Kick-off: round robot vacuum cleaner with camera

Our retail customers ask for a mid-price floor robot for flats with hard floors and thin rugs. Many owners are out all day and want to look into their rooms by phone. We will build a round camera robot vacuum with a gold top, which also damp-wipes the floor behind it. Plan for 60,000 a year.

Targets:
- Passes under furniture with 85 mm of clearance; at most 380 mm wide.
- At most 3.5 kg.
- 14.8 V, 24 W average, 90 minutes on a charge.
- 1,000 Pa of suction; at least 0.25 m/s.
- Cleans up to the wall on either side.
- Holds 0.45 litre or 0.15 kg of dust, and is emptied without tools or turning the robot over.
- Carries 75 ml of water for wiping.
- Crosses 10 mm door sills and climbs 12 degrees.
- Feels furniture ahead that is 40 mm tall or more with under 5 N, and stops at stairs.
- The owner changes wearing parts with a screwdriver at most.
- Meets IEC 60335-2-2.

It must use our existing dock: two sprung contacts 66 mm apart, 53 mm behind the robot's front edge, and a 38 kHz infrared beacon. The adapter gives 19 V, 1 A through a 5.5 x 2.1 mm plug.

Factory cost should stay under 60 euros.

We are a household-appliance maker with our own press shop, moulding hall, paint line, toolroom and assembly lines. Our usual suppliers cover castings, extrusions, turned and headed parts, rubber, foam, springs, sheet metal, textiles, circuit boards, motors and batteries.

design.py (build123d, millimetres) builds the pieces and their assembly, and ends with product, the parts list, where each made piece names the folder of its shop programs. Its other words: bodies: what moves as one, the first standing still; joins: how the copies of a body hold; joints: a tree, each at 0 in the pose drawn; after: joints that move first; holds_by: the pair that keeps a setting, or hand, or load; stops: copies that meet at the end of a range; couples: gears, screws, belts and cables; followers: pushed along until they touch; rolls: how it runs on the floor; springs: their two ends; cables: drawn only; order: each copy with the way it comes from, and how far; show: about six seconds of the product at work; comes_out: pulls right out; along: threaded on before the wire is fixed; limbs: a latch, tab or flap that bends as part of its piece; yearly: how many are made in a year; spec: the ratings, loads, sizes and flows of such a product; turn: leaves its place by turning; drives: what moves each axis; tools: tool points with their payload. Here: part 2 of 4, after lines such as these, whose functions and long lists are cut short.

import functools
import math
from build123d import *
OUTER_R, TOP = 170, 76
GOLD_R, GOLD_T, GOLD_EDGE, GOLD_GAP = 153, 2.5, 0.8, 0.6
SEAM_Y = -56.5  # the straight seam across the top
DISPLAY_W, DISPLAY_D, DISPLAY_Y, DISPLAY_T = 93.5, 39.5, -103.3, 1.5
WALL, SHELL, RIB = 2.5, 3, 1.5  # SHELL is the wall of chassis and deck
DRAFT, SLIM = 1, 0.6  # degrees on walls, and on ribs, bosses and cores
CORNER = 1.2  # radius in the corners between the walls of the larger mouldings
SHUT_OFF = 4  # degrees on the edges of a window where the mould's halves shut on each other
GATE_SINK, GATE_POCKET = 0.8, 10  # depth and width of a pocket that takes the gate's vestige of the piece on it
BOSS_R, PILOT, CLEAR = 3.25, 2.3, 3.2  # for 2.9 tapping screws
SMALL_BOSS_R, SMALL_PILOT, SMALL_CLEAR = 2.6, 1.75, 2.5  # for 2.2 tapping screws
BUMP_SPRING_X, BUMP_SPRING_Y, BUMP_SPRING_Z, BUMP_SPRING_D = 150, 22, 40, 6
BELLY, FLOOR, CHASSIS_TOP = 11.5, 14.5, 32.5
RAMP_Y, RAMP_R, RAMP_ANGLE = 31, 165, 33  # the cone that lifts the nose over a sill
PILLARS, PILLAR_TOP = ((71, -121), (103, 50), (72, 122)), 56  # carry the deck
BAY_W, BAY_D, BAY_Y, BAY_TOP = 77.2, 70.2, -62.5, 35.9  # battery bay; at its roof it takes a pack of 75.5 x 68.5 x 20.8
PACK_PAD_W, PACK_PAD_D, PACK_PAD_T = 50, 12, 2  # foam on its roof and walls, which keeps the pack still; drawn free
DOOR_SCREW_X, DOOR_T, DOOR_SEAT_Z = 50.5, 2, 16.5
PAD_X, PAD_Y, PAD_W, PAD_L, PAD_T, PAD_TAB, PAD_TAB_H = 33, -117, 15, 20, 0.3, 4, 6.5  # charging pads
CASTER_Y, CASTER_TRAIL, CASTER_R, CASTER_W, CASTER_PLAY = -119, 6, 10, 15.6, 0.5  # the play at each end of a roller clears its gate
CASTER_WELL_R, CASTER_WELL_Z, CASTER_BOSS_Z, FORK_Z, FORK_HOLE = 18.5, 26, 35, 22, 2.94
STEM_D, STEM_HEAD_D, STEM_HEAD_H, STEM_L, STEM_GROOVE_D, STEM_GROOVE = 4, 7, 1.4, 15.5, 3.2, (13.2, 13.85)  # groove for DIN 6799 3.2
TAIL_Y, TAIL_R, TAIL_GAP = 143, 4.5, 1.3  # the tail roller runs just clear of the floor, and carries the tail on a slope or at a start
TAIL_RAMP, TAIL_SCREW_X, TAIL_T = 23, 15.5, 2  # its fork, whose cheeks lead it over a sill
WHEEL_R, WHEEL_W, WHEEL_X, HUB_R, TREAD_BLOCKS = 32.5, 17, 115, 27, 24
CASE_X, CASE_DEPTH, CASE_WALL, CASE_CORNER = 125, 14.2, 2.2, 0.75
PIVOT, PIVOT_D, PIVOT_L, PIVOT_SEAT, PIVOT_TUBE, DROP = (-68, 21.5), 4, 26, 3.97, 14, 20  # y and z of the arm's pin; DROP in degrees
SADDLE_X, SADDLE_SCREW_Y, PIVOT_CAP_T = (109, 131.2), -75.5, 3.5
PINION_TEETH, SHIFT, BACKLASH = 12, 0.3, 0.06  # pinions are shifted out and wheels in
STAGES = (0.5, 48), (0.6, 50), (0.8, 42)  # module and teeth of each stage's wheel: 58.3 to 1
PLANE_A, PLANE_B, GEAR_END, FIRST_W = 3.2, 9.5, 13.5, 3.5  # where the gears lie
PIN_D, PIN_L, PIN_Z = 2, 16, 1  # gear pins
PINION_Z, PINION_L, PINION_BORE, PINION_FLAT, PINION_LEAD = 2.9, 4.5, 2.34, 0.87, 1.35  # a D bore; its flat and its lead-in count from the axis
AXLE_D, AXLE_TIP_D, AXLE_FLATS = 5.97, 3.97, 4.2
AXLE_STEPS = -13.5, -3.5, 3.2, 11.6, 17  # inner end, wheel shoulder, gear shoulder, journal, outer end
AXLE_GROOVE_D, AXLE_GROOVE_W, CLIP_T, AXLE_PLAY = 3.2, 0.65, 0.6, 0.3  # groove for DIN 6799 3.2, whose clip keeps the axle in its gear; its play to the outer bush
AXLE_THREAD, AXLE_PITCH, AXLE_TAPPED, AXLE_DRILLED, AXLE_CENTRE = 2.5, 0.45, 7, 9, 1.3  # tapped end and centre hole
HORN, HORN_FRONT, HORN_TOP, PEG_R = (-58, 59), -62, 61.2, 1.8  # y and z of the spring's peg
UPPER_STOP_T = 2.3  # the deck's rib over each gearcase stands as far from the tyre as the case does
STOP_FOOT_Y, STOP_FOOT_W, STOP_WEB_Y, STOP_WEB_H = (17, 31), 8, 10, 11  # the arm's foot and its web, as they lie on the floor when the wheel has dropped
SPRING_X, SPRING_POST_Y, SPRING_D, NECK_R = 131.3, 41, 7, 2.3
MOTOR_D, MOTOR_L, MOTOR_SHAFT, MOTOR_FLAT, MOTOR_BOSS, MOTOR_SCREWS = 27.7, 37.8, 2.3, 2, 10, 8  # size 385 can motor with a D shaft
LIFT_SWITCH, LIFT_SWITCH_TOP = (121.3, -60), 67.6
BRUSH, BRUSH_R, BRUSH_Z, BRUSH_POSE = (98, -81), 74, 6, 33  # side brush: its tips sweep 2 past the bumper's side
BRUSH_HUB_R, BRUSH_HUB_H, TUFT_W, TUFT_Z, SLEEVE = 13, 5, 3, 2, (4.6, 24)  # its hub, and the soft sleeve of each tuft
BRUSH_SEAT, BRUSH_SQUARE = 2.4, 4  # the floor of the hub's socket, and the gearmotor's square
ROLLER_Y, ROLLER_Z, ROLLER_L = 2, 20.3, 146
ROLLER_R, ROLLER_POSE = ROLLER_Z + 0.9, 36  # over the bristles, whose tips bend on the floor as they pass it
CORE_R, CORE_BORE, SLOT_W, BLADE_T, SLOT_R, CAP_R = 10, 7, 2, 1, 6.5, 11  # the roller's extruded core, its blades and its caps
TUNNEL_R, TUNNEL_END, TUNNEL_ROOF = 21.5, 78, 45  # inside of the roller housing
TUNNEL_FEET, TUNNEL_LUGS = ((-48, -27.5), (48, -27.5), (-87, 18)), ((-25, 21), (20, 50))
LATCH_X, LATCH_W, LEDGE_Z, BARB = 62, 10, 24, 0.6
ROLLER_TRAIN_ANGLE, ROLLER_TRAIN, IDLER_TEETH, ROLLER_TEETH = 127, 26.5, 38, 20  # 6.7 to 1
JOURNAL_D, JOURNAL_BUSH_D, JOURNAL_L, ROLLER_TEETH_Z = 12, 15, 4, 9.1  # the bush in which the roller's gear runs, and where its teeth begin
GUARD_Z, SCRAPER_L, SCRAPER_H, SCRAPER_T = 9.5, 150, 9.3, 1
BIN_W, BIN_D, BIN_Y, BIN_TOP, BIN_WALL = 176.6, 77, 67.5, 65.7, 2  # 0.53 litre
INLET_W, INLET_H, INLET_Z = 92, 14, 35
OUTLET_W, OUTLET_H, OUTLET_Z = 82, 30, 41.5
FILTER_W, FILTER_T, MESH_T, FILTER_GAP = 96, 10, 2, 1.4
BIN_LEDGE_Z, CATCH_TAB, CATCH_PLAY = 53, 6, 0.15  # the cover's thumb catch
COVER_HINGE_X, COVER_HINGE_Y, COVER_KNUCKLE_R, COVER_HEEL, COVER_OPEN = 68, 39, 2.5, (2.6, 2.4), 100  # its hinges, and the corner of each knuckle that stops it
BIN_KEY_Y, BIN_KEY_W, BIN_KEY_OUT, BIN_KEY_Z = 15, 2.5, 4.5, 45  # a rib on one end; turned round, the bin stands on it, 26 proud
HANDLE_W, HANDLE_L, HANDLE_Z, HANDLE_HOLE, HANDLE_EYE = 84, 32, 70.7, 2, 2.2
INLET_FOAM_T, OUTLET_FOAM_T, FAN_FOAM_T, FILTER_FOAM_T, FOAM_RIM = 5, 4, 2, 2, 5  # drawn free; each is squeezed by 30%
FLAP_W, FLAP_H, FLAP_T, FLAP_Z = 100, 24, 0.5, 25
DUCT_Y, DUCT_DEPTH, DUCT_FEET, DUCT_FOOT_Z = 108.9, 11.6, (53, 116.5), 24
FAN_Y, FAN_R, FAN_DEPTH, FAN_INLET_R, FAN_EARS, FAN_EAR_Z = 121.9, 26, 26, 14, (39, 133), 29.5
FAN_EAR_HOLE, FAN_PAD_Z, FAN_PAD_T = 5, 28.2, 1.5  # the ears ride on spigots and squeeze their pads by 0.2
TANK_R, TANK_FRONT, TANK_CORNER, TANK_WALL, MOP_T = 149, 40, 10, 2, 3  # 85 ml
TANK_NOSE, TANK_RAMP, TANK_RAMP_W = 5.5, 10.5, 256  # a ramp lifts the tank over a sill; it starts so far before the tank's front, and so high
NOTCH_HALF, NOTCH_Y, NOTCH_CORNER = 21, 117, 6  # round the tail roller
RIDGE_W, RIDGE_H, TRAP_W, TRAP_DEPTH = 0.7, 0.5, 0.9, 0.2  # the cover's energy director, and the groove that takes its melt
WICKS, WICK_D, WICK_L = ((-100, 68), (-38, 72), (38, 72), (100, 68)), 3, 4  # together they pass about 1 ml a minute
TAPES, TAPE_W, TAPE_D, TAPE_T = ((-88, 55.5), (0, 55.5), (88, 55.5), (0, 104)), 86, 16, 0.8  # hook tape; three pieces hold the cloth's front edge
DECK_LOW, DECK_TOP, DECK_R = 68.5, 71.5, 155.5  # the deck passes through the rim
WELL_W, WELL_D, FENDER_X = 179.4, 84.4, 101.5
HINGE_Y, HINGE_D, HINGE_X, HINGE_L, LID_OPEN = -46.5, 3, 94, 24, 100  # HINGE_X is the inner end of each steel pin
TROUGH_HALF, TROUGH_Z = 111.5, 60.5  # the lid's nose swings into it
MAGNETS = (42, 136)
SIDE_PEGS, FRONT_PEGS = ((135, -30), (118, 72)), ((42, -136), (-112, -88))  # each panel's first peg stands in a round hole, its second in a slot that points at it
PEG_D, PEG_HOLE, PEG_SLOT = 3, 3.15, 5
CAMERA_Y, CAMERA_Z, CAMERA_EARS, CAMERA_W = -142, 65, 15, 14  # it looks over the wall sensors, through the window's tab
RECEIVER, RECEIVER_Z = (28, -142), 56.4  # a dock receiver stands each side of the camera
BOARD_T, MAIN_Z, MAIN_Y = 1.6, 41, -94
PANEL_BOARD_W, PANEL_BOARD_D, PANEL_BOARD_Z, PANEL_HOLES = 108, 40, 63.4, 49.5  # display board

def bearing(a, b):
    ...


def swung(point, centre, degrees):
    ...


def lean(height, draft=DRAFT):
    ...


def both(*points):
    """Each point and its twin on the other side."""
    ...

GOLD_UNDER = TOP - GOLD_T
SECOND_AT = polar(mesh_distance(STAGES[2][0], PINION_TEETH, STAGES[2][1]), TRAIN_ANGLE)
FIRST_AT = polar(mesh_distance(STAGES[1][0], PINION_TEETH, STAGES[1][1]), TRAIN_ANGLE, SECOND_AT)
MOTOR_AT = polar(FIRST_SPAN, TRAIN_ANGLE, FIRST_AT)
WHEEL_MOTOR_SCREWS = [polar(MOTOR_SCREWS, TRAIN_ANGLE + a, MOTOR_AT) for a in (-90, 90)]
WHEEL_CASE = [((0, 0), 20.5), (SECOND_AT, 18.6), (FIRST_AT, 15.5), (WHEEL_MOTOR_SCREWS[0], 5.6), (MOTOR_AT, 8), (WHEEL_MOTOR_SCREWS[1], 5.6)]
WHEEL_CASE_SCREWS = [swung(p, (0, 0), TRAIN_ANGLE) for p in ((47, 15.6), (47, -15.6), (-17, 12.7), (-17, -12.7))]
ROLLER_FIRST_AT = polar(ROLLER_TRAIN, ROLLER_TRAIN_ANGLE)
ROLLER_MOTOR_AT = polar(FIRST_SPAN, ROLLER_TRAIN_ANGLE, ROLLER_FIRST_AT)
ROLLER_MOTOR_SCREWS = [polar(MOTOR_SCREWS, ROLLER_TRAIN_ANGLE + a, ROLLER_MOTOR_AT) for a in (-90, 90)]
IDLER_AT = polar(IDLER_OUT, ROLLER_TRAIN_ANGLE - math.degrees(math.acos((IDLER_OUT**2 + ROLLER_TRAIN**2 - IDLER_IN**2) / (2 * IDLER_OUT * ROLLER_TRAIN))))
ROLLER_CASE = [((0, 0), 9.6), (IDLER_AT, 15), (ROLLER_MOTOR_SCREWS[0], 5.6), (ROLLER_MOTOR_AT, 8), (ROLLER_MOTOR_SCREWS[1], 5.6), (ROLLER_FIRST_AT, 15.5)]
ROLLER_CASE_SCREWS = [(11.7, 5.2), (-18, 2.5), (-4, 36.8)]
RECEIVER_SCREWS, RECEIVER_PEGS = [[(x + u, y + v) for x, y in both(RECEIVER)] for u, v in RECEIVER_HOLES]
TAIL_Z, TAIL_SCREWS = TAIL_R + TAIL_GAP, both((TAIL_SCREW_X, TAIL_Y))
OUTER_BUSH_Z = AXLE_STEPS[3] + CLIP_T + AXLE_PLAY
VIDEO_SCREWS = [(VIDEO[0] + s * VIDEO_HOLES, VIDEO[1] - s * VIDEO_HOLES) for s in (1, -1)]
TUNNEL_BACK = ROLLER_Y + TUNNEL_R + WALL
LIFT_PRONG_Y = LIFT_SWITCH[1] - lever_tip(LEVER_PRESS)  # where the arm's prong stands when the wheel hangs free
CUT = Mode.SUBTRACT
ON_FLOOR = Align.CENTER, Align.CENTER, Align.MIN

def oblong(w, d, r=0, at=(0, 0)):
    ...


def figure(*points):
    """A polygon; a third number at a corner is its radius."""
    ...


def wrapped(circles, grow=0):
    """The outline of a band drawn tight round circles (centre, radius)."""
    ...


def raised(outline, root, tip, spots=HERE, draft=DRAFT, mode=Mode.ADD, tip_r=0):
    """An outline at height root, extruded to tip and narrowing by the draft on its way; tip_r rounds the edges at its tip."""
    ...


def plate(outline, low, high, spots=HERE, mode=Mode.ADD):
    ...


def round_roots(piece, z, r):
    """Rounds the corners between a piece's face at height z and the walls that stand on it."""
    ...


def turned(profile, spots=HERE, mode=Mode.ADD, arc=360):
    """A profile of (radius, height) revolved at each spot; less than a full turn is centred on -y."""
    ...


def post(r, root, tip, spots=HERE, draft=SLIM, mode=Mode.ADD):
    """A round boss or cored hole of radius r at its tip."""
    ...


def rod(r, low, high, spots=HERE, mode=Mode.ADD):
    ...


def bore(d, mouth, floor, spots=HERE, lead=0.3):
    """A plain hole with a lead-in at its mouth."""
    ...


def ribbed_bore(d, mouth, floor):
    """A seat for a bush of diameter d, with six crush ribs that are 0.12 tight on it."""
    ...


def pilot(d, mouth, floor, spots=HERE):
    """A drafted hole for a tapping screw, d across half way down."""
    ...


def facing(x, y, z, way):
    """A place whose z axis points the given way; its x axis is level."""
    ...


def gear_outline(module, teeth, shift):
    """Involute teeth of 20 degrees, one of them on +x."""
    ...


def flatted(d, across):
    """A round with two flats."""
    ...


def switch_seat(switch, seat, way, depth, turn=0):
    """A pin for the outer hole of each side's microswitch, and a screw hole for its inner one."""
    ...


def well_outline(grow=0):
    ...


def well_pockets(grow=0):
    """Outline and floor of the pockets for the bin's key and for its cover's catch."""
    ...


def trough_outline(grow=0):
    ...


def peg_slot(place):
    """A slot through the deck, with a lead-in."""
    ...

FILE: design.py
def well_windows():
    """Outline and height of the top of the windows for the roller housing and for the duct; they widen downward."""
    return [(oblong(2 * TUNNEL_END + 31, 13, at=(0, TUNNEL_BACK - 3)), TUNNEL_ROOF + 9), (oblong(2 * DUCT_FEET[0] + 12, 12, at=(0, DUCT_Y + 2)), 64)]


def make_deck():
    """Closes the body under the gold panels and holds the bin"""
    root = DECK_LOW + 1
    nose, pad = [swung((SEAM_Y + GOLD_GAP / 2, z), (HINGE_Y, DECK_TOP), LID_OPEN)[0] for z in (GOLD_UNDER, DECK_TOP)]
    bearings = both((TROUGH_HALF + 4.7, HINGE_Y))
    small = [(PANEL_BOARD_Z + BOARD_T, both((PANEL_HOLES, DISPLAY_Y)) + VIDEO_SCREWS + both((CAMERA_EARS, CAMERA_Y))), (RECEIVER_Z + BOARD_T, RECEIVER_SCREWS)]
    with BuildPart() as deck:
        rod(DECK_R, DECK_LOW, DECK_TOP)
        raised(well_outline(SHELL), root, FLOOR + 0.3)
        raised(trough_outline(2), root, TROUGH_Z - 2, tip_r=3)
        raised(oblong(SHELL, 74.5), root, FLOOR + 7.3, both((FENDER_X, 1.25)), SLIM)  # fenders keep the tyres' dust out of the body
        raised(oblong(23.5, SHELL), root, FLOOR + 7.3, both((FENDER_X + 10.25, WHEEL_R + 4.5)), SLIM)
        raised(oblong(23.5, SHELL), root, 43, both((FENDER_X + 10.25, -WHEEL_R - 3.5)), SLIM)
        turned([(149, root), (149.1, DECK_LOW - 8), (150.9, DECK_LOW - 8), (151, root)], [Rot(0, 0, a) for a in (-118, 118)], arc=96)  # stiffening ribs
        round_roots(deck, DECK_LOW, CORNER)
        for outline, floor in well_pockets(WALL):
            raised(outline, root, floor)
        raised(oblong(RIB, 66), root, DECK_LOW - 5, [(x, -8) for x in (-80, -40, 0, 25)], SLIM)
        raised(oblong(9, 10), root, DECK_LOW - 1, bearings)
        raised(oblong(9, 10), DECK_TOP, GOLD_UNDER - 0.2, bearings)  # cheeks beside the lid's pins take their side load
        raised(oblong(UPPER_STOP_T, 12), root, WHEEL_R + WHEEL_CASE[0][1] + 0.1, both((CASE_X + UPPER_STOP_T / 2, 0)), SLIM)  # upper stops of the wheel arms, close beside the tyres
        post(BOSS_R, root, PILLAR_TOP, both(*PILLARS))
        for low, spots in small:
            post(SMALL_BOSS_R, root, low, spots)
        post(1.8, root, RECEIVER_Z + BOARD_T, RECEIVER_PEGS)
        turned([(0, RECEIVER_Z + BOARD_T), (1.15, RECEIVER_Z + BOARD_T), (1.15, RECEIVER_Z + 0.3), (0.85, RECEIVER_Z), (0, RECEIVER_Z)], RECEIVER_PEGS)
        rod(4.5, DECK_LOW - 1, root, both(MAGNETS))
        raised(oblong(11, 3.6), root, LIFT_SWITCH_TOP, both(LIFT_SWITCH))
        switch_seat(LIFT_SWITCH, LIFT_SWITCH_TOP, -1, DECK_TOP - LIFT_SWITCH_TOP)
        for outline, floor in [(well_outline(), FLOOR), *well_pockets()]:
            raised(outline, DECK_TOP, floor, mode=CUT)
        for lintel, top in well_windows():
            raised(lintel, top, FLOOR, draft=-SHUT_OFF, mode=CUT)
        raised(trough_outline(), DECK_TOP, TROUGH_Z, mode=CUT, tip_r=1)
        raised(oblong(3.5, 5, at=(0, 2.5)), TROUGH_Z - 0.5, TROUGH_Z + 3, both((30, nose - 0.02), (70, nose - 0.02)))  # stop the open lid
        raised(oblong(17, 3, at=(0, 1.5)), TROUGH_Z - 0.5, TROUGH_Z + 3, both((HINGE_X + 7.5, pad - 0.02)))
        plate(wrapped([((0, 0), HINGE_D / 2 + 0.1), ((0, 4), HINGE_D / 2 + 0.2)]), TROUGH_HALF - 1, HINGE_X + HINGE_L + 0.3, [facing(0, HINGE_Y, DECK_TOP, (s, 0, 0)) for s in (1, -1)], CUT)
        plate(oblong(DISPLAY_W - 5.2, DISPLAY_D - 5.2, 2.1, (0, DISPLAY_Y)), DECK_LOW, DECK_TOP, mode=CUT)
        plate(oblong(56, 20, 4, (0, 161)), DECK_LOW, DECK_TOP, mode=CUT)  # clears the rim's scoop
        plate(oblong(CAMERA_W + 1, 30, 1, (0, CAMERA_Y - 10)), DECK_LOW, DECK_TOP, mode=CUT)  # for the camera's head
        pilot(PILOT, PILLAR_TOP, DECK_LOW - 1, both(*PILLARS))
        for low, spots in small:
            pilot(SMALL_PILOT, low, DECK_TOP - 0.9, spots)
        rod(3.03, DECK_TOP - 2.1, DECK_TOP, both(MAGNETS), CUT)
        for hole, slot in [FRONT_PEGS, *zip(*map(both, SIDE_PEGS))]:
            bore(PEG_HOLE, DECK_TOP, DECK_LOW, [hole])
            peg_slot(Pos(*slot) * Rot(0, 0, bearing(hole, slot)))
    return deck.part


def make_battery_door():
    low, cups = BELLY - DOOR_T, both((DOOR_SCREW_X, 0))
    with BuildPart() as door:
        plate(oblong(BAY_W + 6, BAY_D + 4, 3), low, BELLY)
        plate(oblong(2 * DOOR_SCREW_X + 14, 14, 6.9), low, BELLY)
        under = door.faces().sort_by(Axis.Z)[0]
        chamfer(under.edges(), 2, 1.2, reference=under)  # slides over a sill
        plate(oblong(BAY_W - 0.6, BAY_D - 0.6, 1.5), BELLY, FLOOR)  # lip and ribs, on which the pack lies
        plate(oblong(22.6, BAY_D - 3.6, 1), BELLY, FLOOR, [(x, 0) for x in (-24.4, 0, 24.4)], CUT)
        post(4.7, BELLY, DOOR_SEAT_Z, cups, DRAFT)
        post(3.1, low, DOOR_SEAT_Z - WALL, cups, DRAFT, CUT)
        rod(CLEAR / 2, low, DOOR_SEAT_Z, cups, CUT)
    return door.part


def make_battery_pad():
    with BuildPart() as pad:
        plate(oblong(PACK_PAD_W, PACK_PAD_D, 2), 0, PACK_PAD_T)
    return pad.part


PAD_BEND_R = 0.3


def make_charging_pad():
    """A plate with two tabs that rise through the floor"""
    reach = PAD_L / 2 + PAD_BEND_R + PAD_T
    with BuildPart() as pad:
        with BuildSketch(Plane.YZ) as section:
            with Locations((0, PAD_TAB_H / 2)):
                Rectangle(2 * reach, PAD_TAB_H)
            fillet(section.vertices().group_by(Axis.Y)[0], PAD_BEND_R + PAD_T)
            with Locations((0, PAD_T + PAD_TAB_H)):
                RectangleRounded(2 * (reach - PAD_T), 2 * PAD_TAB_H, PAD_BEND_R, mode=CUT)
        extrude(amount=PAD_TAB / 2, both=True)
        plate(oblong(PAD_W, PAD_L - 1, 1), 0, PAD_T)
    return pad.part


# ---- Caster
def make_caster_fork():
    cheeks = both((CASTER_W / 2 + CASTER_PLAY + 1.5, CASTER_TRAIL))
    with BuildPart() as fork:
        rod(CASTER_WELL_R - 1, FORK_Z, FORK_Z + WALL)
        rod(4.5, FORK_Z, CASTER_WELL_Z)
        raised(oblong(3, 12, 1), FORK_Z, CASTER_R - 3.5, cheeks, SLIM)
        bore(STEM_D - 0.08, FORK_Z, CASTER_WELL_Z)
        rod(FORK_HOLE / 2, -15, 15, [facing(0, CASTER_TRAIL, CASTER_R, (1, 0, 0))], CUT)
    return fork.part


def make_caster_roller():
    half = CASTER_W / 2
    with BuildPart() as roller:
        with BuildSketch(Plane.XZ):
            with BuildLine():
                ThreePointArc((CASTER_R - 1.6, -half), (CASTER_R, 0), (CASTER_R - 1.6, half))
                Polyline((CASTER_R - 1.6, half), (7, half), (6.85, 1), (3.65, 1), (3.5, half), (1.6, half), (1.6, -half), (3.5, -half), (3.65, -1), (6.85, -1), (7, -half), (CASTER_R - 1.6, -half))
            make_face()
        revolve(axis=Axis.Z)
    return roller.part


def make_caster_stem():
    r, (low, high) = STEM_D / 2, STEM_GROOVE
    with BuildPart() as stem:
        turned([(0, -STEM_HEAD_H), (STEM_HEAD_D / 2 - 0.3, -STEM_HEAD_H), (STEM_HEAD_D / 2, 0.3 - STEM_HEAD_H), (STEM_HEAD_D / 2, 0), (r, 0), (r, low), (STEM_GROOVE_D / 2, low),
                (STEM_GROOVE_D / 2, high), (r, high), (r, STEM_L - 0.4), (r - 0.4, STEM_L), (0, STEM_L)])
    return stem.part


def make_tail_fork():
    low, base = TAIL_Z - 3, BELLY - TAIL_T
    with BuildPart() as cheeks:
        raised(oblong(3, 60), BELLY, low, both((CASTER_W / 2 + CASTER_PLAY + 1.5, 0)), SLIM)
        plate(figure((-TAIL_RAMP, BELLY), (-TAIL_RAMP, BELLY - 0.8), (-2.5, low), (2.5, low), (7, base), (7, BELLY)), -TAIL_SCREW_X, TAIL_SCREW_X, [facing(0, 0, 0, (1, 0, 0))], Mode.INTERSECT)
    with BuildPart() as fork:
        plate(oblong(2 * TAIL_SCREW_X + 7, 15, 3), base, BELLY)
        add(cheeks.part)
        plate(oblong(CASTER_W + 2 * CASTER_PLAY, 2 * TAIL_R + 1), base, BELLY, mode=CUT)
        rod(FORK_HOLE / 2, -15, 15, [facing(0, 0, TAIL_Z, (1, 0, 0))], CUT)
        rod(SMALL_CLEAR / 2, base, BELLY, both((TAIL_SCREW_X, 0)), CUT)
    return fork.part


def make_tail_roller():
    half = CASTER_W / 2
    with BuildPart() as roller:
        with BuildSketch(Plane.XZ):
            with BuildLine():
                ThreePointArc((TAIL_R - 0.8, -half), (TAIL_R, 0), (TAIL_R - 0.8, half))
                Polyline((TAIL_R - 0.8, half), (1.6, half), (1.6, -half), (TAIL_R - 0.8, -half))
            make_face()
        revolve(axis=Axis.Z)
    return roller.part


def gearcase(circles, screws, motor, motor_screws, pins):
    """The open half of a gearcase: a cup with screw bosses, a motor seat and holes for the gear pins."""
    raised(wrapped(circles, 0.1), 0, CASE_DEPTH, draft=SLIM)
    post(SMALL_BOSS_R, 0, CASE_DEPTH, screws)
    raised(wrapped(circles, -CASE_WALL), CASE_DEPTH, WALL, draft=SLIM, mode=CUT, tip_r=CASE_CORNER)
    for spot, thrust in pins:
        post(2.2, WALL, thrust - 0.2, [spot])
        bore(PIN_D + 0.04, thrust - 0.2, PIN_Z, [spot], 0.2)
    pilot(SMALL_PILOT, CASE_DEPTH, CASE_DEPTH - 11.5, screws)
    bore(MOTOR_BOSS + 0.1, 0, WALL, [motor])
    rod(1.4, 0, WALL, motor_screws, CUT)


def gear_cover(circles, screws, pins):
    """The flat half, with a lip that laps into the cup."""
    top = CASE_DEPTH + WALL
    plate(wrapped(circles), CASE_DEPTH, top)
    rod(SMALL_BOSS_R, CASE_DEPTH, top, screws)
    plate(wrapped(circles, -CASE_WALL - 0.1), CASE_DEPTH - 0.5, CASE_DEPTH)
    plate(wrapped(circles, -CASE_WALL - 1.3), CASE_DEPTH - 0.5, CASE_DEPTH, mode=CUT)
    rod(2.4, GEAR_END + 0.2, PIN_Z + PIN_L + 1.4, pins)
    bore(PIN_D + 0.04, GEAR_END + 0.2, PIN_Z + PIN_L + 0.3, pins)
    rod(SMALL_CLEAR / 2, CASE_DEPTH - 1, top, screws, CUT)


def from_axle(y, z):
    return y, z - WHEEL_R


def dropped(*corners):
    """An outline on the gearcase, from the y and z that its corners have when the wheel has dropped."""
    return figure(*[from_axle(*swung(corner, PIVOT, DROP)) for corner in corners])


@functools.cache
def make_left_gearcase():
    pivot, horn, collar = from_axle(*PIVOT), from_axle(*HORN), SADDLE_X[1] - CASE_X - 2.2
    prong = [from_axle(*swung((LIFT_PRONG_Y - back, LIFT_SWITCH_TOP - down), PIVOT, DROP)) for back, down in ((0, 6.5), (0, 0.5), (4.5, 0.5))]
    heel, toe = STOP_FOOT_Y
    with BuildPart() as case:
        plate(wrapped([(pivot, 4.5), (MOTOR_AT, 11.6), (FIRST_AT, 14)]), 0, WALL)
        plate(dropped((STOP_WEB_Y, FLOOR), (toe, FLOOR), (toe, FLOOR + WALL), (STOP_WEB_Y, FLOOR + STOP_WEB_H)), 0, WALL)
        raised(dropped((heel, FLOOR), (toe, FLOOR), (toe, FLOOR + WALL), (heel, FLOOR + WALL)), WALL, STOP_FOOT_W, draft=SLIM)  # ends the drop, on the ribbed floor by the spring's post
        plate(figure((HORN_FRONT, 6), (-38, 10), (-53, HORN_TOP - WHEEL_R), (HORN_FRONT, HORN_TOP - WHEEL_R), *prong), 0, WALL)  # horn for the spring, prong for the lift switch
        gearcase(WHEEL_CASE, WHEEL_CASE_SCREWS, MOTOR_AT, WHEEL_MOTOR_SCREWS, [(FIRST_AT, PLANE_A), (SECOND_AT, PLANE_A)])
        post(PEG_R, WALL, CASE_DEPTH - 0.2, [horn])
        post(3.9, 0, -PIVOT_TUBE, [pivot])
        post(3.9, WALL, collar, [pivot])
        turned([(0, -PIVOT_TUBE), (2.7, -PIVOT_TUBE), (2.4, 0.3 - PIVOT_TUBE), (2.28, -4), (PIVOT_SEAT / 2, -3.5), (PIVOT_SEAT / 2, collar), (0, collar)], [pivot], CUT)  # leads the pin to its press seat
        rod(6.7, -2.5, 0)
        ribbed_bore(9, -2.5, WALL)  # for a bush 6 x 9 x 5
    return case.part


@functools.cache
def make_left_gear_cover():
    with BuildPart() as cover:
        ear = wrapped([(from_axle(*HORN), SMALL_BOSS_R), (WHEEL_CASE_SCREWS[1], SMALL_BOSS_R), WHEEL_CASE[3]])
        plate(ear, CASE_DEPTH, CASE_DEPTH + WALL)  # covers the peg's tip, and so keeps the spring's hook on it
        gear_cover(WHEEL_CASE, WHEEL_CASE_SCREWS, [FIRST_AT, SECOND_AT])
        rod(5.7, OUTER_BUSH_Z, CASE_DEPTH)
        rod(5.7, CASE_DEPTH, 18.5)
        ribbed_bore(8, OUTER_BUSH_Z, OUTER_BUSH_Z + 4)  # for a bush 4 x 8 x 4
        rod(2.5, CASE_DEPTH, AXLE_STEPS[4] + 0.3, mode=CUT)
    return cover.part


def make_right_gearcase():
    with BuildPart() as case:
        add(mirror(make_left_gearcase(), Plane.XZ, mode=Mode.PRIVATE))
    return case.part


def make_right_gear_cover():
    with BuildPart() as cover:
        add(mirror(make_left_gear_cover(), Plane.XZ, mode=Mode.PRIVATE))
    return cover.part


def make_pinion():
    with BuildPart() as pinion:
        plate(gear_outline(STAGES[0][0], PINION_TEETH, SHIFT), 0, PINION_L)
        with BuildSketch():
            Circle(PINION_BORE / 2)
            with Locations((PINION_FLAT + 1, 0)):
                Rectangle(2, PINION_BORE, mode=CUT)
        extrude(amount=PINION_L, mode=CUT)
        turned([(0, 0), (PINION_LEAD, 0), (0, PINION_LEAD)], mode=CUT)
    return pinion.part


def web(inner, outer, face, floor):
    """Cores a gear's disc out between hub and rim."""
    turned([(inner, face), (inner + 0.1, floor), (outer - 0.1, floor), (outer, face)], mode=CUT)


def make_first_gear():
    with BuildPart() as gear:
        plate(gear_outline(*STAGES[0], -SHIFT), PLANE_A, PLANE_A + FIRST_W)
        plate(gear_outline(STAGES[1][0], PINION_TEETH, SHIFT), PLANE_A + FIRST_W, GEAR_END)
        web(4.3, 9.6, PLANE_A, PLANE_A + 1.6)
        bore(PIN_D + 0.12, PLANE_A, GEAR_END, lead=0.2)
    return gear.part


def make_second_gear():
    with BuildPart() as gear:
        plate(gear_outline(*STAGES[1], -SHIFT), PLANE_B, GEAR_END)
        plate(gear_outline(STAGES[2][0], PINION_TEETH, SHIFT), PLANE_A, PLANE_B)
        web(3, 12.2, GEAR_END, GEAR_END - 2)
        bore(PIN_D + 0.12, PLANE_A, GEAR_END, lead=0.2)
    return gear.part


def make_output_gear():
    end = AXLE_STEPS[3] - 0.2  # under the axle's clip
    with BuildPart() as gear:
        plate(gear_outline(*STAGES[2], -SHIFT), PLANE_A, PLANE_B - 0.7)
        post(4.8, PLANE_B - 0.7, end)
        web(4.9, 13.4, PLANE_A, PLANE_A + 1.7)
        web(4.9, 13.4, PLANE_B - 0.7, PLANE_B - 2.4)
        plate(flatted(AXLE_D - 0.05, AXLE_FLATS - 0.05), PLANE_A, end, mode=CUT)
    return gear.part


def make_axle():
    inner, wheel, gear, journal, outer = AXLE_STEPS
    r, tip, groove = AXLE_D / 2, AXLE_TIP_D / 2, AXLE_GROOVE_D / 2
    with BuildPart() as axle:
        turned([(0, inner), (r - 0.3, inner), (r, inner + 0.3), (r, journal - 0.3), (r - 0.3, journal), (groove, journal), (groove, journal + AXLE_GROOVE_W),
                (tip, journal + AXLE_GROOVE_W), (tip, outer - 0.3), (tip - 0.3, outer), (0, outer)])
        flats = [(0, s * (AXLE_FLATS / 2 + 1)) for s in (1, -1)]
        plate(oblong(AXLE_D, 2), inner, wheel, flats, CUT)
        plate(oblong(AXLE_D, 2), gear, journal, flats, CUT)
        turned([(0, outer), (lean(AXLE_CENTRE, 30), outer), (0, outer - AXLE_CENTRE)], mode=CUT)
        drill = (AXLE_THREAD - AXLE_PITCH) / 2
        turned([(0, inner), (AXLE_THREAD / 2, inner), (AXLE_THREAD / 2, inner + AXLE_TAPPED), (drill, inner + AXLE_TAPPED), (drill, inner + AXLE_DRILLED), (0, inner + AXLE_DRILLED + 0.6)], mode=CUT)
    return axle.part


HUB_IN, HUB_OUT = WHEEL_X - CASE_X - WHEEL_W / 2, WHEEL_X - CASE_X + WHEEL_W / 2
HUB_KEYS = [Rot(0, 0, 60 * k) for k in range(6)]


def make_wheel_hub():
    inner, shoulder = AXLE_STEPS[:2]
    with BuildPart() as socket:  # only its round sides have draft, so that the flats bear along their whole length
        post(AXLE_D / 2 + 0.01, shoulder, inner)
        plate(oblong(2 * AXLE_D, AXLE_FLATS + 0.03), inner, shoulder, mode=Mode.INTERSECT)
    with BuildPart() as hub:
        turned([(0, inner - 2), (4.4, inner - 2, CORNER), (4.5, HUB_IN), (HUB_R + 1.5, HUB_IN), (HUB_R + 1.5, HUB_IN + 0.3), (HUB_R + 1.4, HUB_IN + RIB), (HUB_R + 0.2, HUB_IN + RIB), (HUB_R, HUB_OUT), (HUB_R - 2.3, HUB_OUT),
                (HUB_R - 2.55, HUB_IN + WALL, CORNER), (6.7, HUB_IN + WALL, CORNER), (6.6, inner), (5, inner, CORNER), (4.9, shoulder - 0.2), (0, shoulder - 0.2)])
        raised(oblong(20.5, RIB, at=(14.8, 0)), HUB_IN + 1, shoulder - 3, HUB_KEYS, SLIM)  # spokes
        raised(oblong(2.4, 3, at=(HUB_R, 0)), HUB_IN + 1, HUB_OUT, HUB_KEYS, SLIM)  # keys for the tyre
        add(socket.part, mode=CUT)
        turned([(0, shoulder), (AXLE_D / 2 + 0.5, shoulder), (AXLE_D / 2 + 0.1, shoulder - 2.5), (0, shoulder - 2.5)], mode=CUT)
        post(1.4, inner - 2, inner, mode=CUT)
    return hub.part


def make_tyre():
    middle = (HUB_IN + RIB + HUB_OUT) / 2
    with BuildPart() as tyre:
        turned([(HUB_R - 0.45, HUB_IN + RIB), (WHEEL_R - 0.8, HUB_IN + RIB), (WHEEL_R, HUB_IN + RIB + 0.8), (WHEEL_R, HUB_OUT - 0.8), (WHEEL_R - 0.8, HUB_OUT), (HUB_R - 0.6, HUB_OUT)])  # 2% under the hub
        for end, phase in ((HUB_IN, 0.25), (HUB_OUT + 1, 0.75)):  # two staggered rows of tread
            raised(oblong(4, 2.8, at=(WHEEL_R + 0.4, 0)), end, middle + math.copysign(0.7, end - middle), [Rot(0, 0, 360 * (k + phase) / TREAD_BLOCKS) for k in range(TREAD_BLOCKS)], mode=CUT)
        raised(oblong(2.4, 3, at=(HUB_R, 0)), HUB_IN + 1, HUB_OUT + 0.1, HUB_KEYS, SLIM, CUT)
    return tyre.part


def make_pivot_cap():
    with BuildPart() as cap:
        post(3.2, 0, PIVOT_CAP_T)
        raised(oblong(3.6, 9, 1.5, (0, PIVOT[0] - SADDLE_SCREW_Y - 2.5)), 0, PIVOT_CAP_T, draft=SLIM)
        post(CLEAR / 2, 0, PIVOT_CAP_T, mode=CUT)
    return cap.part


def coil(outer, wire, length):
    """The room that an extension spring and its hooks take"""
    with BuildPart() as spring:
        Cylinder(outer / 2, length, align=ON_FLOOR)
        Cylinder(outer / 2 - wire, length, align=ON_FLOOR, mode=CUT)
    return spring.part


# A spring's free length and its span count inside its hooks, which bear on the far sides of the posts; it is drawn between their near sides
SPRING_WIRE, SPRING_FREE, SPRING_SPAN = 0.9, 73, SPRING_POST_Y + NECK_R - HORN[0] + PEG_R

BUMP_WIRE, BUMP_SPRING_FREE, BUMP_SPRING_SPAN = 0.5, 38, 2 * (BUMP_SPRING_Y + NECK_R)
SPRING_TENSION, BUMP_SPRING_TENSION = 4.7, 0.6  # initial tension in N, wound into the closed coils
SPRING_L, BUMP_SPRING_L = SPRING_SPAN - 2 * (NECK_R + PEG_R), BUMP_SPRING_SPAN - 4 * NECK_R


def make_wheel_spring():
    return coil(SPRING_D, SPRING_WIRE, SPRING_L)


def make_bumper_spring():
    return coil(BUMP_SPRING_D, BUMP_WIRE, BUMP_SPRING_L)


def tunnel_section(grow, low=BELLY):
    """Across the roller housing, in y and z: round over the front, square behind for the throat."""
    r, roof, slope = TUNNEL_R + grow, TUNNEL_ROOF + grow, lean(TUNNEL_ROOF - BELLY, SLIM)
    with BuildSketch() as section:
        Polygon((ROLLER_Y - r - slope, low), (ROLLER_Y + r + slope, low), (ROLLER_Y + r, roof), (ROLLER_Y - r, roof), align=None)
        fillet(section.vertices().group_by(Axis.Y)[-1].sort_by(Axis.X)[0], r + 1.5)
    return section.sketch


ALONG_X = [facing(0, 0, 0, (1, 0, 0))]  # sketches in y and z
THROAT = facing(0, TUNNEL_BACK, INLET_Z, (0, 1, 0))
TUNNEL_PILOTS = [facing(TUNNEL_END, y, z, (1, 0, 0)) for y, z in TUNNEL_LUGS]
LATCHES = [(x, ROLLER_Y + s * (TUNNEL_R + WALL)) for x in (LATCH_X, -LATCH_X) for s in (1, -1)]
BUSH_W, BUSH_L = 10, 5


def bush_slot(mode=Mode.ADD):
    """The slot for the idle bush in the housing's end wall; its outer edges flare downward."""
    top = ROLLER_Z + BUSH_W / 2
    raised(oblong(6, BUSH_W + 0.35, at=(-TUNNEL_END, ROLLER_Y)), BELLY, top, draft=SLIM, mode=mode)
    raised(oblong(1, BUSH_W + 0.35, at=(-TUNNEL_END - 3.2, ROLLER_Y)), top, BELLY, draft=-SHUT_OFF, mode=mode)


def make_roller_housing():
    with BuildPart() as housing:
        plate(tunnel_section(WALL), -TUNNEL_END - 8, TUNNEL_END, ALONG_X)
        raised(oblong(200, 100, at=(96.6 - TUNNEL_END, 0)), BELLY, TOP, draft=SLIM, mode=Mode.INTERSECT)
        for x, y in TUNNEL_FEET:
            post(BOSS_R, FLOOR, FLOOR + 9.5, [(x, y)])
            raised(oblong(2, 5, at=(x, y + 3.5)) if y < 0 else oblong(6, 2, at=(x + 4, y)), FLOOR, FLOOR + 9, draft=SLIM)
        (front_y, front_z), (top_y, top_z) = TUNNEL_LUGS
        raised(oblong(9, 6.4, at=(TUNNEL_END - 4.2, front_y + 0.6)), front_z - 2.6, front_z + 2.6)
        raised(oblong(9, 5.2, at=(TUNNEL_END - 4.2, top_y)), TUNNEL_ROOF + 1, top_z + 2.6)
        plate(oblong(4, 100, at=(TUNNEL_END + 2, 0)), 0, TOP, mode=CUT)
        plate(oblong(LATCH_W, 2.6), LEDGE_Z - RIB, LEDGE_Z, LATCHES)  # the guard's latches catch on these
        with BuildPart(mode=CUT) as tunnel:
            plate(tunnel_section(0, BELLY - 1), -TUNNEL_END - 1, TUNNEL_END + 1, ALONG_X)
            raised(oblong(200, 100, at=(99.5 - TUNNEL_END, 0)), BELLY - 1, TOP, draft=SLIM, mode=Mode.INTERSECT)
            closed_end = tunnel.faces().sort_by(Axis.X)[0].edges().filter_by_position(Axis.Z, BELLY, TOP)
            rear_corner = tunnel.edges().filter_by(Axis.X).group_by(Axis.Z)[-1].sort_by(Axis.Y)[-1]
            fillet([*closed_end, rear_corner], CORNER)
        bush_slot(CUT)
        plate(oblong(INLET_W, INLET_H, 3), -4, 2, [THROAT], CUT)
        pilot(PILOT, FLOOR, FLOOR + 8, TUNNEL_FEET)
        pilot(SMALL_PILOT, 0, -7.6, TUNNEL_PILOTS)
    return housing.part


def make_roller_gearcase():
    lugs = [(y - ROLLER_Y, z - ROLLER_Z) for y, z in TUNNEL_LUGS]
    with BuildPart() as case:
        plate(tunnel_section(WALL), 0, WALL, [(-ROLLER_Y, -ROLLER_Z)])
        plate(wrapped([(ROLLER_MOTOR_AT, 12), (ROLLER_FIRST_AT, 17), (lugs[1], 3), (lugs[0], 3), (ROLLER_CASE_SCREWS[2], 3.5)]), 0, WALL)
        gearcase(ROLLER_CASE, ROLLER_CASE_SCREWS, ROLLER_MOTOR_AT, ROLLER_MOTOR_SCREWS, [(ROLLER_FIRST_AT, PLANE_A), (IDLER_AT, PLANE_B)])
        rod(ROLLER_CASE[0][1] - 0.3, WALL, JOURNAL_L)
        ribbed_bore(JOURNAL_BUSH_D, 0, JOURNAL_L)
        rod(SMALL_CLEAR / 2, 0, WALL, lugs, CUT)
    return case.part


def make_roller_cover():
    with BuildPart() as cover:
        gear_cover(ROLLER_CASE, ROLLER_CASE_SCREWS, [ROLLER_FIRST_AT, IDLER_AT])
        rod(5.7, GEAR_END + 0.2, GEAR_END + 6.2)
        ribbed_bore(8, GEAR_END + 0.2, GEAR_END + 4.2)  # for a bush 4 x 8 x 4
        rod(2.5, GEAR_END, GEAR_END + 4.2 + GATE_SINK, mode=CUT)  # clears the gate on the journal's end
    return cover.part


def make_idler_gear():
    with BuildPart() as gear:
        plate(gear_outline(STAGES[1][0], IDLER_TEETH, -SHIFT), PLANE_B, GEAR_END)
        web(2.8, 8.6, GEAR_END, GEAR_END - 2)
        bore(PIN_D + 0.12, PLANE_B, GEAR_END, lead=0.2)
    return gear.part


STUB, STUB_IN = 7, 4  # the square that drives the roller, and how far it enters; it tapers, so that the roller tilts out of it by 8 degrees


def make_roller_gear():
    """Runs in two oiled bronze bushes."""
    r, teeth = JOURNAL_D / 2 - 0.05, ROLLER_TEETH_Z
    with BuildPart() as gear:
        plate(gear_outline(STAGES[1][0], ROLLER_TEETH, SHIFT), teeth, GEAR_END)
        turned([(0, 0), (r - 0.3, 0), (r, 0.3), (r, JOURNAL_L + 0.2), (r + 0.55, JOURNAL_L + 0.2), (r + 0.6, teeth), (1.96, teeth), (1.96, GEAR_END + 3.9), (1.66, GEAR_END + 4.2), (0, GEAR_END + 4.2)])
        raised(oblong(STUB + 0.3, STUB + 0.3, 0.9), 0, 7, draft=SLIM, mode=CUT)
        post(3.3, 7, GEAR_END - 1.8, mode=CUT)
    return gear.part


def core_outline():
    """An octagon with a slot in every other face, for blades and bristles in turn."""
    flat = CORE_R * math.tan(math.pi / 8)
    quarter = lambda w: ((CORE_R, -flat), (CORE_R, -w / 2), (SLOT_R, -w / 2), (SLOT_R, w / 2), (CORE_R, w / 2), (CORE_R, flat))
    return [swung(p, (0, 0), 90 * k) for k, w in enumerate((BLADE_T, SLOT_W) * 2) for p in quarter(w)]


def make_roller_core():
    with BuildPart() as core:
        with BuildSketch():
            Polygon(*core_outline(), align=None)
            Rectangle(CORE_BORE, CORE_BORE, mode=CUT)
        extrude(amount=ROLLER_L / 2, both=True)
    return core.part


def roller_cap():
    """A hair guard with a square plug for the core."""
    turned([(0, 0), (CAP_R, 0), (CAP_R - 0.05, 4), (9.6, 4), (9.5, 2), (0, 2)])
    raised(oblong(CORE_BORE + 0.05, CORE_BORE + 0.05, 0.5), 0, -8, draft=SLIM)
    post(1.9, -8, 0.5, mode=CUT)


def make_drive_cap():
    with BuildPart() as cap:
        roller_cap()
        mouth = TUNNEL_END - ROLLER_L / 2
        raised(oblong(STUB + 0.06, STUB + 0.06, 1), 2, mouth, draft=SLIM)
        raised(oblong(STUB, STUB, 1), mouth, mouth + STUB_IN, draft=3)
        turned([(0, mouth + STUB_IN), (3.1, mouth + STUB_IN), (2.6, mouth + STUB_IN + 1.5), (0, mouth + STUB_IN + 1.5)])
        post(1.5, mouth + STUB_IN + 1.5, 2.5, mode=CUT)
    return cap.part


def make_idle_cap():
    with BuildPart() as cap:
        roller_cap()
        turned([(0, 2), (3.5, 2), (3.5, 4), (2, 4), (2, 8), (1.7, 8.3), (0, 8.3)])
        post(1.3, 0.5, 2.6, mode=CUT)
    return cap.part


def make_roller_bush():
    with BuildPart() as bush:
        plate(oblong(BUSH_W + 3, BUSH_W, 1), 0, 1)
        plate(oblong(BUSH_W, BUSH_W, 1), 1, BUSH_L - 1)
        bore(4.2, 0, BUSH_L)
    return bush.part


BLADE_H = ROLLER_Z - SLOT_R - 0.2  # a blade skims a hard floor, and folds on a carpet


def make_roller_blade():
    with BuildPart() as blade:
        plate(oblong(ROLLER_L, BLADE_H), 0, BLADE_T)
    return blade.part


def make_bristle_strip():
    with BuildPart() as strip:
        plate(oblong(ROLLER_L, SLOT_W), SLOT_R, CORE_R)
        plate(oblong(3.6, 1.6), CORE_R, ROLLER_R - 0.02, [(6 * k - 69, 0) for k in range(24)])
    return strip.part


def latch_profile(side, root, tip, spots):
    """A profile in y and z, as wide as a latch at the root and drafted toward the tip."""
    with BuildPart() as arm:
        plate(side, -LATCH_W / 2, LATCH_W / 2, ALONG_X)
        raised(oblong(LATCH_W, 2 * CATCH_TAB), root, tip, draft=SHUT_OFF, mode=Mode.INTERSECT)
    with Locations(*spots):
        add(arm.part)


def latch(root, catch, spots):
    """A springy arm at y = 0.2 to 1.9, whose barb reaches BARB past y = 0 at the height catch; it holds at 45 degrees and pulls out."""
    side = figure((0.2, root), (1.9, root), (1.6, catch + 3), (0.4, catch + 3), (-BARB, catch + BARB + 0.5), (-BARB, catch + BARB), (0.32, catch - 0.32))
    latch_profile(side, root, catch + 4, spots)


def outward(x, y, middle, reach):
    """The place of a latch whose ledge ends reach beyond y."""
    return Pos(x, y, 0) * Rot(0, 0, 0 if y > middle else 180) * Pos(0, reach, 0)


GUARD_LATCHES = [outward(x, y, ROLLER_Y, 1.3) for x, y in LATCHES]
GUARD_WINDOW = BARB + lean(LEDGE_Z + BARB - BELLY, SHUT_OFF)  # how far the window under each barb reaches in
SCRAPER_Y = ROLLER_Y + TUNNEL_R
HOUSING_GATE = (TUNNEL_END - 2.5, SCRAPER_Y + 1.6)  # on the housing's lower edge


def make_roller_guard():
    with BuildPart() as guard:
        plate(oblong(2 * TUNNEL_END + 9, 2 * TUNNEL_R + 9, 3, (-1.5, ROLLER_Y)), GUARD_Z, BELLY)
        plate(oblong(LATCH_W + 5, 2 * TUNNEL_R + 15, 2), GUARD_Z, BELLY, both((LATCH_X, ROLLER_Y)))
        under = guard.faces().sort_by(Axis.Z)[0]
        chamfer(under.edges(), 1.2, 0.6, reference=under)  # slides over a sill
        plate(oblong(2 * TUNNEL_END - 1, 2 * ROLLER_R - 3, 2, (0, ROLLER_Y)), GUARD_Z, BELLY, mode=CUT)
        plate(oblong(8, 14, at=(TUNNEL_END + 2, ROLLER_Y)), GUARD_Z + 1.1, BELLY, mode=CUT)  # passes under the gearcase
        raised(oblong(2.4, BUSH_W - 1, at=(-TUNNEL_END - 2, ROLLER_Y)), BELLY, ROLLER_Z - BUSH_W / 2)  # keeps the idle bush in
        raised(oblong(SCRAPER_L, RIB, at=(0, SCRAPER_Y)), GUARD_Z, GUARD_Z - 3, draft=SLIM)
        plate(oblong(LATCH_W, 0.2 + GUARD_WINDOW, at=(0, (0.2 - GUARD_WINDOW) / 2)), GUARD_Z, BELLY, GUARD_LATCHES, CUT)
        plate(oblong(6, 3.4, 1, HOUSING_GATE), BELLY - GATE_SINK, BELLY, mode=CUT)  # under the housing's gate
        raised(oblong(2 * LATCH_X - 20, 1.2), BELLY, BELLY + WALL, [(0, ROLLER_Y + s * (TUNNEL_R - 0.45)) for s in (1, -1)])  # lips in the housing take a sill's push
        latch(BELLY, LEDGE_Z, GUARD_LATCHES)  # a pull of 25 N at one end frees it
    return guard.part


def make_scraper():
    with BuildPart() as lip:
        plate(oblong(SCRAPER_L, SCRAPER_H), 0, SCRAPER_T)
    return lip.part


# ---- Side brushes
def make_brush_hub():
    """A dish whose coned underside rides up a sill; only the tufts' soft sleeves stand out from it."""
    r, top = BRUSH_HUB_R, BRUSH_HUB_H
    with BuildPart() as hollow:
        turned([(4.2, top), (4.3, TUFT_Z), (r / 2 - 0.4, TUFT_Z), (r - 2.2, top)])
        raised(oblong(2 * r, TUFT_W + 3.4), 0, top, mode=CUT)
    with BuildPart() as hub:
        turned([(0, 0), (r / 2, 0), (r, top - 0.8), (r, top), (0, top)])
        add(hollow.part, mode=CUT)
        plate(oblong(r, TUFT_W), TUFT_Z, top, both((SLEEVE[0] + r / 2, 0)), CUT)
        plate(oblong(r, TUFT_W), 0, top, both((8 + r / 2, 0)), CUT)
        plate(oblong(BRUSH_SQUARE + 0.15, BRUSH_SQUARE + 0.15), BRUSH_SEAT, top, mode=CUT)
        rod(2.4, 0, BRUSH_SEAT / 2, mode=CUT)
        rod(SMALL_CLEAR / 2, 0, BRUSH_SEAT, mode=CUT)
    return hub.part


def make_bristle_tuft():
    root, middle = SLEEVE[1] - 0.8, (TUFT_Z + BRUSH_HUB_H) / 2
    run, drop = BRUSH_R - root, BRUSH_Z + middle - 0.9
    with BuildPart() as tuft:
        plate(oblong(SLEEVE[1] - SLEEVE[0], TUFT_W, at=(sum(SLEEVE) / 2, 0)), TUFT_Z, BRUSH_HUB_H)
        fall = Rot(0, 90 + math.degrees(math.atan2(drop, run)), 0)
        rod(0.45, 0, math.hypot(run, drop), [Pos(root, 0.5 * k, middle + (0.45 if k % 2 else -0.45)) * Rot(0, 0, 1.5 * k) * fall for k in range(-2, 3)])
    return tuft.part


def bin_outline(grow=0):
    return oblong(BIN_W + 2 * grow, BIN_D + 2 * grow, 9 + grow)


def bin_face(z):
    """How far the front or the rear face stands from the bin's middle."""
    return BIN_D / 2 - lean(BIN_TOP - z)


BIN_LEDGE = 0, -bin_face(BIN_LEDGE_Z)
BIN_CATCH = [outward(*BIN_LEDGE, 0, 1.1)]
COVER_PINS = [facing(0, COVER_HINGE_Y, HANDLE_Z, (side, 0, 0)) for side in (1, -1)]
COVER_AXIS = [facing(0, COVER_HINGE_Y, HANDLE_Z, (1, 0, 0))]  # sketches in y and z, about the cover's hinge
BIN_INLET, BIN_OUTLET = facing(0, -BIN_D / 2, INLET_Z, (0, -1, 0)), facing(0, BIN_D / 2, OUTLET_Z, (0, 1, 0))
FILTER_H = BIN_TOP - FLOOR - BIN_WALL - 0.5
FILTER_BACK = bin_face(FLOOR + BIN_WALL) - BIN_WALL
MESH_FRONT = FILTER_BACK - FILTER_GAP - FILTER_T - MESH_T


def make_bin():
    floor = FLOOR + BIN_WALL
    front = MESH_FRONT
    with BuildPart() as tub:
        raised(bin_outline(), BIN_TOP, FLOOR)
        chamfer(tub.faces().sort_by(Axis.Z)[0].edges(), 1.8)  # leads the bin in between its gaskets
        plate(oblong(LATCH_W, 2.2), BIN_LEDGE_Z + CATCH_PLAY, BIN_LEDGE_Z + RIB, [BIN_LEDGE])
        raised(oblong(BIN_KEY_OUT + 1, BIN_KEY_W, at=((BIN_W + BIN_KEY_OUT - 1) / 2, BIN_KEY_Y)), BIN_TOP, BIN_KEY_Z, draft=SLIM)
        r, stop = COVER_KNUCKLE_R, HANDLE_Z + swung(COVER_HEEL, (0, 0), -COVER_OPEN)[1]
        raised(oblong(7.6, 2 * r), BIN_TOP, BIN_TOP - 2.5, both((COVER_HINGE_X + 0.3, COVER_HINGE_Y)))  # hinge lugs, each with a ledge that stops the open cover
        raised(oblong(3.4, 2 * r), BIN_TOP, HANDLE_Z, both((COVER_HINGE_X - 1.8, COVER_HINGE_Y)), SLIM)
        rod(r - 0.06, COVER_HINGE_X - 3.44, COVER_HINGE_X - 0.16, COVER_PINS)
        plate(oblong(4.6, r - 0.3), BIN_TOP, stop, both((COVER_HINGE_X + 1.8, COVER_HINGE_Y + r / 2 + 0.15)))
        rod(HANDLE_EYE / 2, COVER_HINGE_X - 4, COVER_HINGE_X, COVER_PINS, CUT)
        raised(bin_outline(-BIN_WALL), BIN_TOP, floor, mode=CUT, tip_r=BIN_WALL / 2)
        for side in (1, -1):  # guides for mesh and filter
            x = side * (FILTER_W / 2 + 0.1)
            corners = (x, FILTER_BACK + 1.5), (x, front), (x - side * 4, front), (x - side * 4, front - 1.8), (x + side * 1.8, front - 1.8), (x + side * 1.8, FILTER_BACK + 1.5)
            raised(figure(*corners), floor, BIN_TOP - 4, draft=SLIM)
            outer = tub.faces().sort_by_distance((x + side * 1.8, (front + FILTER_BACK) / 2, OUTLET_Z))[0]  # the inner corners stay square for the filter's frame
            fillet([edge for edge in outer.edges() if edge.center().Y > front and edge.center().Z < BIN_TOP - 5], BIN_WALL / 2 - 0.1)
        plate(oblong(INLET_W, INLET_H, 3), -4, 1, [BIN_INLET], CUT)
        plate(oblong(OUTLET_W, OUTLET_H, 3), -4, 1, [BIN_OUTLET], CUT)
    return tub.part


HANDLE_PINS = [facing(0, 0, HANDLE_Z, (side, 0, 0)) for side in (1, -1)]
COVER_TOP = BIN_TOP + WALL
CATCH_WINDOW = BARB + lean(BIN_TOP - BIN_LEDGE_Z, SHUT_OFF)  # how far the window over the barb reaches in


def make_bin_cover():
    with BuildPart() as cover:
        plate(bin_outline(), BIN_TOP, COVER_TOP)
        plate(oblong(LATCH_W + 3, 5, at=(0, -0.5)), BIN_TOP, COVER_TOP, BIN_CATCH)
        with BuildSketch(Plane.XY.offset(BIN_TOP)):  # a lip inside the bin's mouth, broken at the filter
            add(bin_outline(-BIN_WALL - 0.35))
            add(bin_outline(-BIN_WALL - 1.7), mode=CUT)
            add(oblong(FILTER_W + 1, 10, at=(0, BIN_D / 2 - 3)), mode=CUT)
        extrude(amount=-2.8)
        y = MESH_FRONT + lean(FILTER_H - 2)
        wedge = figure((y, BIN_TOP), (y, BIN_TOP - 1.6), (y - 1.2, BIN_TOP - 2.8), (y - 2, BIN_TOP - 2.8), (y - 2, BIN_TOP))
        plate(wedge, 8 - FILTER_W / 2, FILTER_W / 2 - 8, ALONG_X)  # presses the filter's top on its gasket
        plate(oblong(LATCH_W, 0.2 + CATCH_WINDOW, at=(0, (0.2 - CATCH_WINDOW) / 2)), BIN_TOP, COVER_TOP, BIN_CATCH, CUT)
        tab = BIN_LEDGE_Z - 3
        catch = figure((0.2, BIN_TOP), (2, BIN_TOP), (2.15, tab + RIB), (CATCH_TAB, tab + RIB), (CATCH_TAB, tab), (0.4, tab), (-BARB, BIN_LEDGE_Z - 0.5), (-BARB, BIN_LEDGE_Z), (0.32, BIN_LEDGE_Z))
        latch_profile(catch, BIN_TOP, tab - 1, BIN_CATCH)  # a square barb, since the handle pulls on it; a thumb on the tab frees it with 8 N
        r = COVER_KNUCKLE_R
        plate(oblong(4, 2 * r + 0.4), BIN_TOP, COVER_TOP, both((COVER_HINGE_X - 1.85, COVER_HINGE_Y)), CUT)
        with BuildSketch(mode=Mode.PRIVATE) as knuckle:
            Circle(r - 0.1)
            Rectangle(*COVER_HEEL, align=Align.MIN)
            Polygon((-4.5, COVER_TOP - HANDLE_Z), (BIN_D / 2 - COVER_HINGE_Y, COVER_TOP - HANDLE_Z), (0, 0), (-2, 1.2), align=None)
        for near in (COVER_HINGE_X + 0.15, -COVER_HINGE_X - 4):
            plate(knuckle.sketch, near, near + 3.85, COVER_AXIS)
        rod(HANDLE_HOLE / 2, COVER_HINGE_X, COVER_HINGE_X + 5, COVER_PINS, CUT)
        raised(oblong(3.5, 7), COVER_TOP, HANDLE_Z + 2.4, both((HANDLE_W / 2 + 2, 0)))
        rod(HANDLE_HOLE / 2, HANDLE_W / 2, HANDLE_W / 2 + 5, HANDLE_PINS, CUT)
    return cover.part


def make_bin_handle():
    r = HANDLE_Z - COVER_TOP
    with BuildPart() as handle:
        with BuildSketch(Plane.XY.offset(HANDLE_Z)):
            RectangleRounded(HANDLE_W, 2 * HANDLE_L, 8)
            RectangleRounded(HANDLE_W - 8, 2 * HANDLE_L - 8, 4, mode=CUT)
            Rectangle(HANDLE_W, HANDLE_L, align=(Align.CENTER, Align.MIN), mode=Mode.INTERSECT)
        extrude(amount=r - 0.3, both=True)
        rod(r - 0.3, HANDLE_W / 2 - 4, HANDLE_W / 2, HANDLE_PINS)
        rod(1.2, HANDLE_Z - r, HANDLE_Z + r, [(0, HANDLE_L - 2)])  # a pip that it lies on
        rod(HANDLE_EYE / 2, HANDLE_W / 2 - 5, HANDLE_W / 2, HANDLE_PINS, CUT)
    return handle.part


def make_bin_flap():
    with BuildPart() as flap:
        plate(oblong(FLAP_W, FLAP_H, 2, (0, FLAP_H / 2)), 0, FLAP_T)
    return flap.part


def framed(w, h, t):
    plate(oblong(w + 2 * FOAM_RIM, h + 2 * FOAM_RIM, 3 + FOAM_RIM), 0, t)
    plate(oblong(w, h, 3), 0, t, mode=CUT)


def make_inlet_gasket():
    with BuildPart() as gasket:
        framed(INLET_W, INLET_H, INLET_FOAM_T)
    return gasket.part


def make_outlet_gasket():
    with BuildPart() as gasket:
        framed(OUTLET_W, OUTLET_H, OUTLET_FOAM_T)
    return gasket.part


def make_filter_gasket():
    with BuildPart() as gasket:
        plate(oblong(FILTER_W, FILTER_H - BIN_WALL, 1), 0, FILTER_FOAM_T)  # clears the round at the bin's floor
        plate(oblong(FILTER_W - 2 * FOAM_RIM, FILTER_H - 2 * FOAM_RIM, 3), 0, FILTER_FOAM_T, mode=CUT)
    return gasket.part


def make_fan_gasket():
    with BuildPart() as gasket:
        turned([(FAN_INLET_R, 0), (FAN_INLET_R + 3.5, 0), (FAN_INLET_R + 3.5, FAN_FOAM_T), (FAN_INLET_R, FAN_FOAM_T)])
    return gasket.part


def make_fan_pad():
    with BuildPart() as pad:
        turned([(FAN_EAR_HOLE / 2, 0), (5.6, 0), (5.6, FAN_PAD_T), (FAN_EAR_HOLE / 2, FAN_PAD_T)])
    return pad.part


DUCT_LAND = Pos(0, 0, -0.5) * Rot(DRAFT, 0, 0)  # the gasket's seat leans as the bin's wall does


def make_duct():
    """A shallow funnel from the bin's outlet to the fan, with a finger grille; z runs rearward."""
    foot = DUCT_FOOT_Z - OUTLET_Z
    with BuildPart() as duct:
        plate(oblong(2 * DUCT_FEET[0] + 10, OUTLET_H + 12, 2), 0, 2)
        raised(oblong(OUTLET_W + 5, OUTLET_H + 7, 5), 1, DUCT_DEPTH)
        round_roots(duct, 2, 1)
        plate(oblong(OUTLET_W + 2 * FOAM_RIM + 0.6, OUTLET_H + 2 * FOAM_RIM + 0.6, 3 + FOAM_RIM), 0, 1.2, [DUCT_LAND])
        raised(oblong(OUTLET_W + 1, OUTLET_H + 3, 3), -1, DUCT_DEPTH - 2, mode=CUT, tip_r=1)
        with BuildSketch(Plane.XY.offset(DUCT_DEPTH - 2)):
            Circle(FAN_INLET_R)
            with GridLocations(7, 1, 3, 1):
                Rectangle(RIB, 40, mode=CUT)
        extrude(amount=2, mode=CUT)
        feet = both((DUCT_FEET[0], foot + WALL / 2))
        raised(oblong(9, WALL + 0.1), 2, DUCT_DEPTH, feet, SLIM)
        plate(wrapped([((0, DUCT_FEET[1] - DUCT_Y), CLEAR / 2), ((0, 20), CLEAR / 2 + 0.2)]), -3, 3, [Pos(x, y, 0) * Rot(90, 0, 0) for x, y in feet], CUT)
    return duct.part


# ---- Mop, none of it shown
TANK_TOP = BELLY - TANK_WALL


def tank_outline(grow=0):
    with BuildSketch() as outline:
        Circle(TANK_R + grow)
        add(oblong(4 * TANK_R, 2 * TANK_R, at=(0, TANK_FRONT - grow + TANK_R)), mode=Mode.INTERSECT)
        fillet([corner for corner in outline.vertices() if corner.Y < TANK_FRONT + 5], TANK_CORNER + grow)
        add(oblong(2 * (NOTCH_HALF - grow), TANK_R, NOTCH_CORNER - grow, (0, NOTCH_Y + grow + TANK_R / 2)), mode=CUT)
        fillet(outline.vertices().group_by(Axis.Y)[-1], NOTCH_CORNER + grow)
    return outline.sketch


def under_ramp(wall=0):
    """All that lies below the ramp on the tank's front, in y and z, or below the inside of its wall."""
    run = lean(20, 90 - RAMP_ANGLE)
    foot = TANK_FRONT - TANK_NOSE + lean(TANK_RAMP + wall / math.cos(math.radians(RAMP_ANGLE)), 90 - RAMP_ANGLE)
    return figure((foot - run, 0), (foot, 0), (foot - run, 20))


def make_tank():
    """A flat tray with a ramp in front; the mop draws its water through a row of wicks."""
    floor = MOP_T + TANK_WALL
    with BuildPart() as ramp:
        plate(under_ramp(TANK_WALL), -OUTER_R, OUTER_R, ALONG_X)
        raised(oblong(TANK_RAMP_W, 20, at=(0, TANK_FRONT - TANK_NOSE + 10)), BELLY - 0.2, floor, mode=Mode.INTERSECT)
    with BuildPart() as tank:
        raised(tank_outline(), TANK_TOP, MOP_T)
        chamfer(tank.faces().sort_by(Axis.Z)[0].edges(), 1)
        add(ramp.part)
        plate(under_ramp(), -OUTER_R, OUTER_R, ALONG_X, CUT)
        with BuildPart(mode=CUT):  # the room for the water ends at the ramp's wall
            raised(tank_outline(-TANK_WALL), TANK_TOP, floor)
            plate(under_ramp(TANK_WALL), -OUTER_R, OUTER_R, ALONG_X, CUT)
        raised(oblong(1.4, 74), floor, TANK_TOP, both((54, 91)), SLIM)  # baffles, which carry the cover
        raised(oblong(1.4, 44), floor, TANK_TOP, both((22, 88), (86, 78)), SLIM)
        with BuildSketch(Plane.XY.offset(TANK_TOP)):
            add(tank_outline((TRAP_W - TANK_WALL) / 2))
            add(tank_outline((-TRAP_W - TANK_WALL) / 2), mode=CUT)
        extrude(amount=-TRAP_DEPTH, mode=CUT)
        plate(oblong(TAPE_W + 0.6, TAPE_D + 0.6, 1), MOP_T, MOP_T + TAPE_T, TAPES, CUT)
        bore(WICK_D - 0.05, MOP_T, floor, WICKS)
    return tank.part
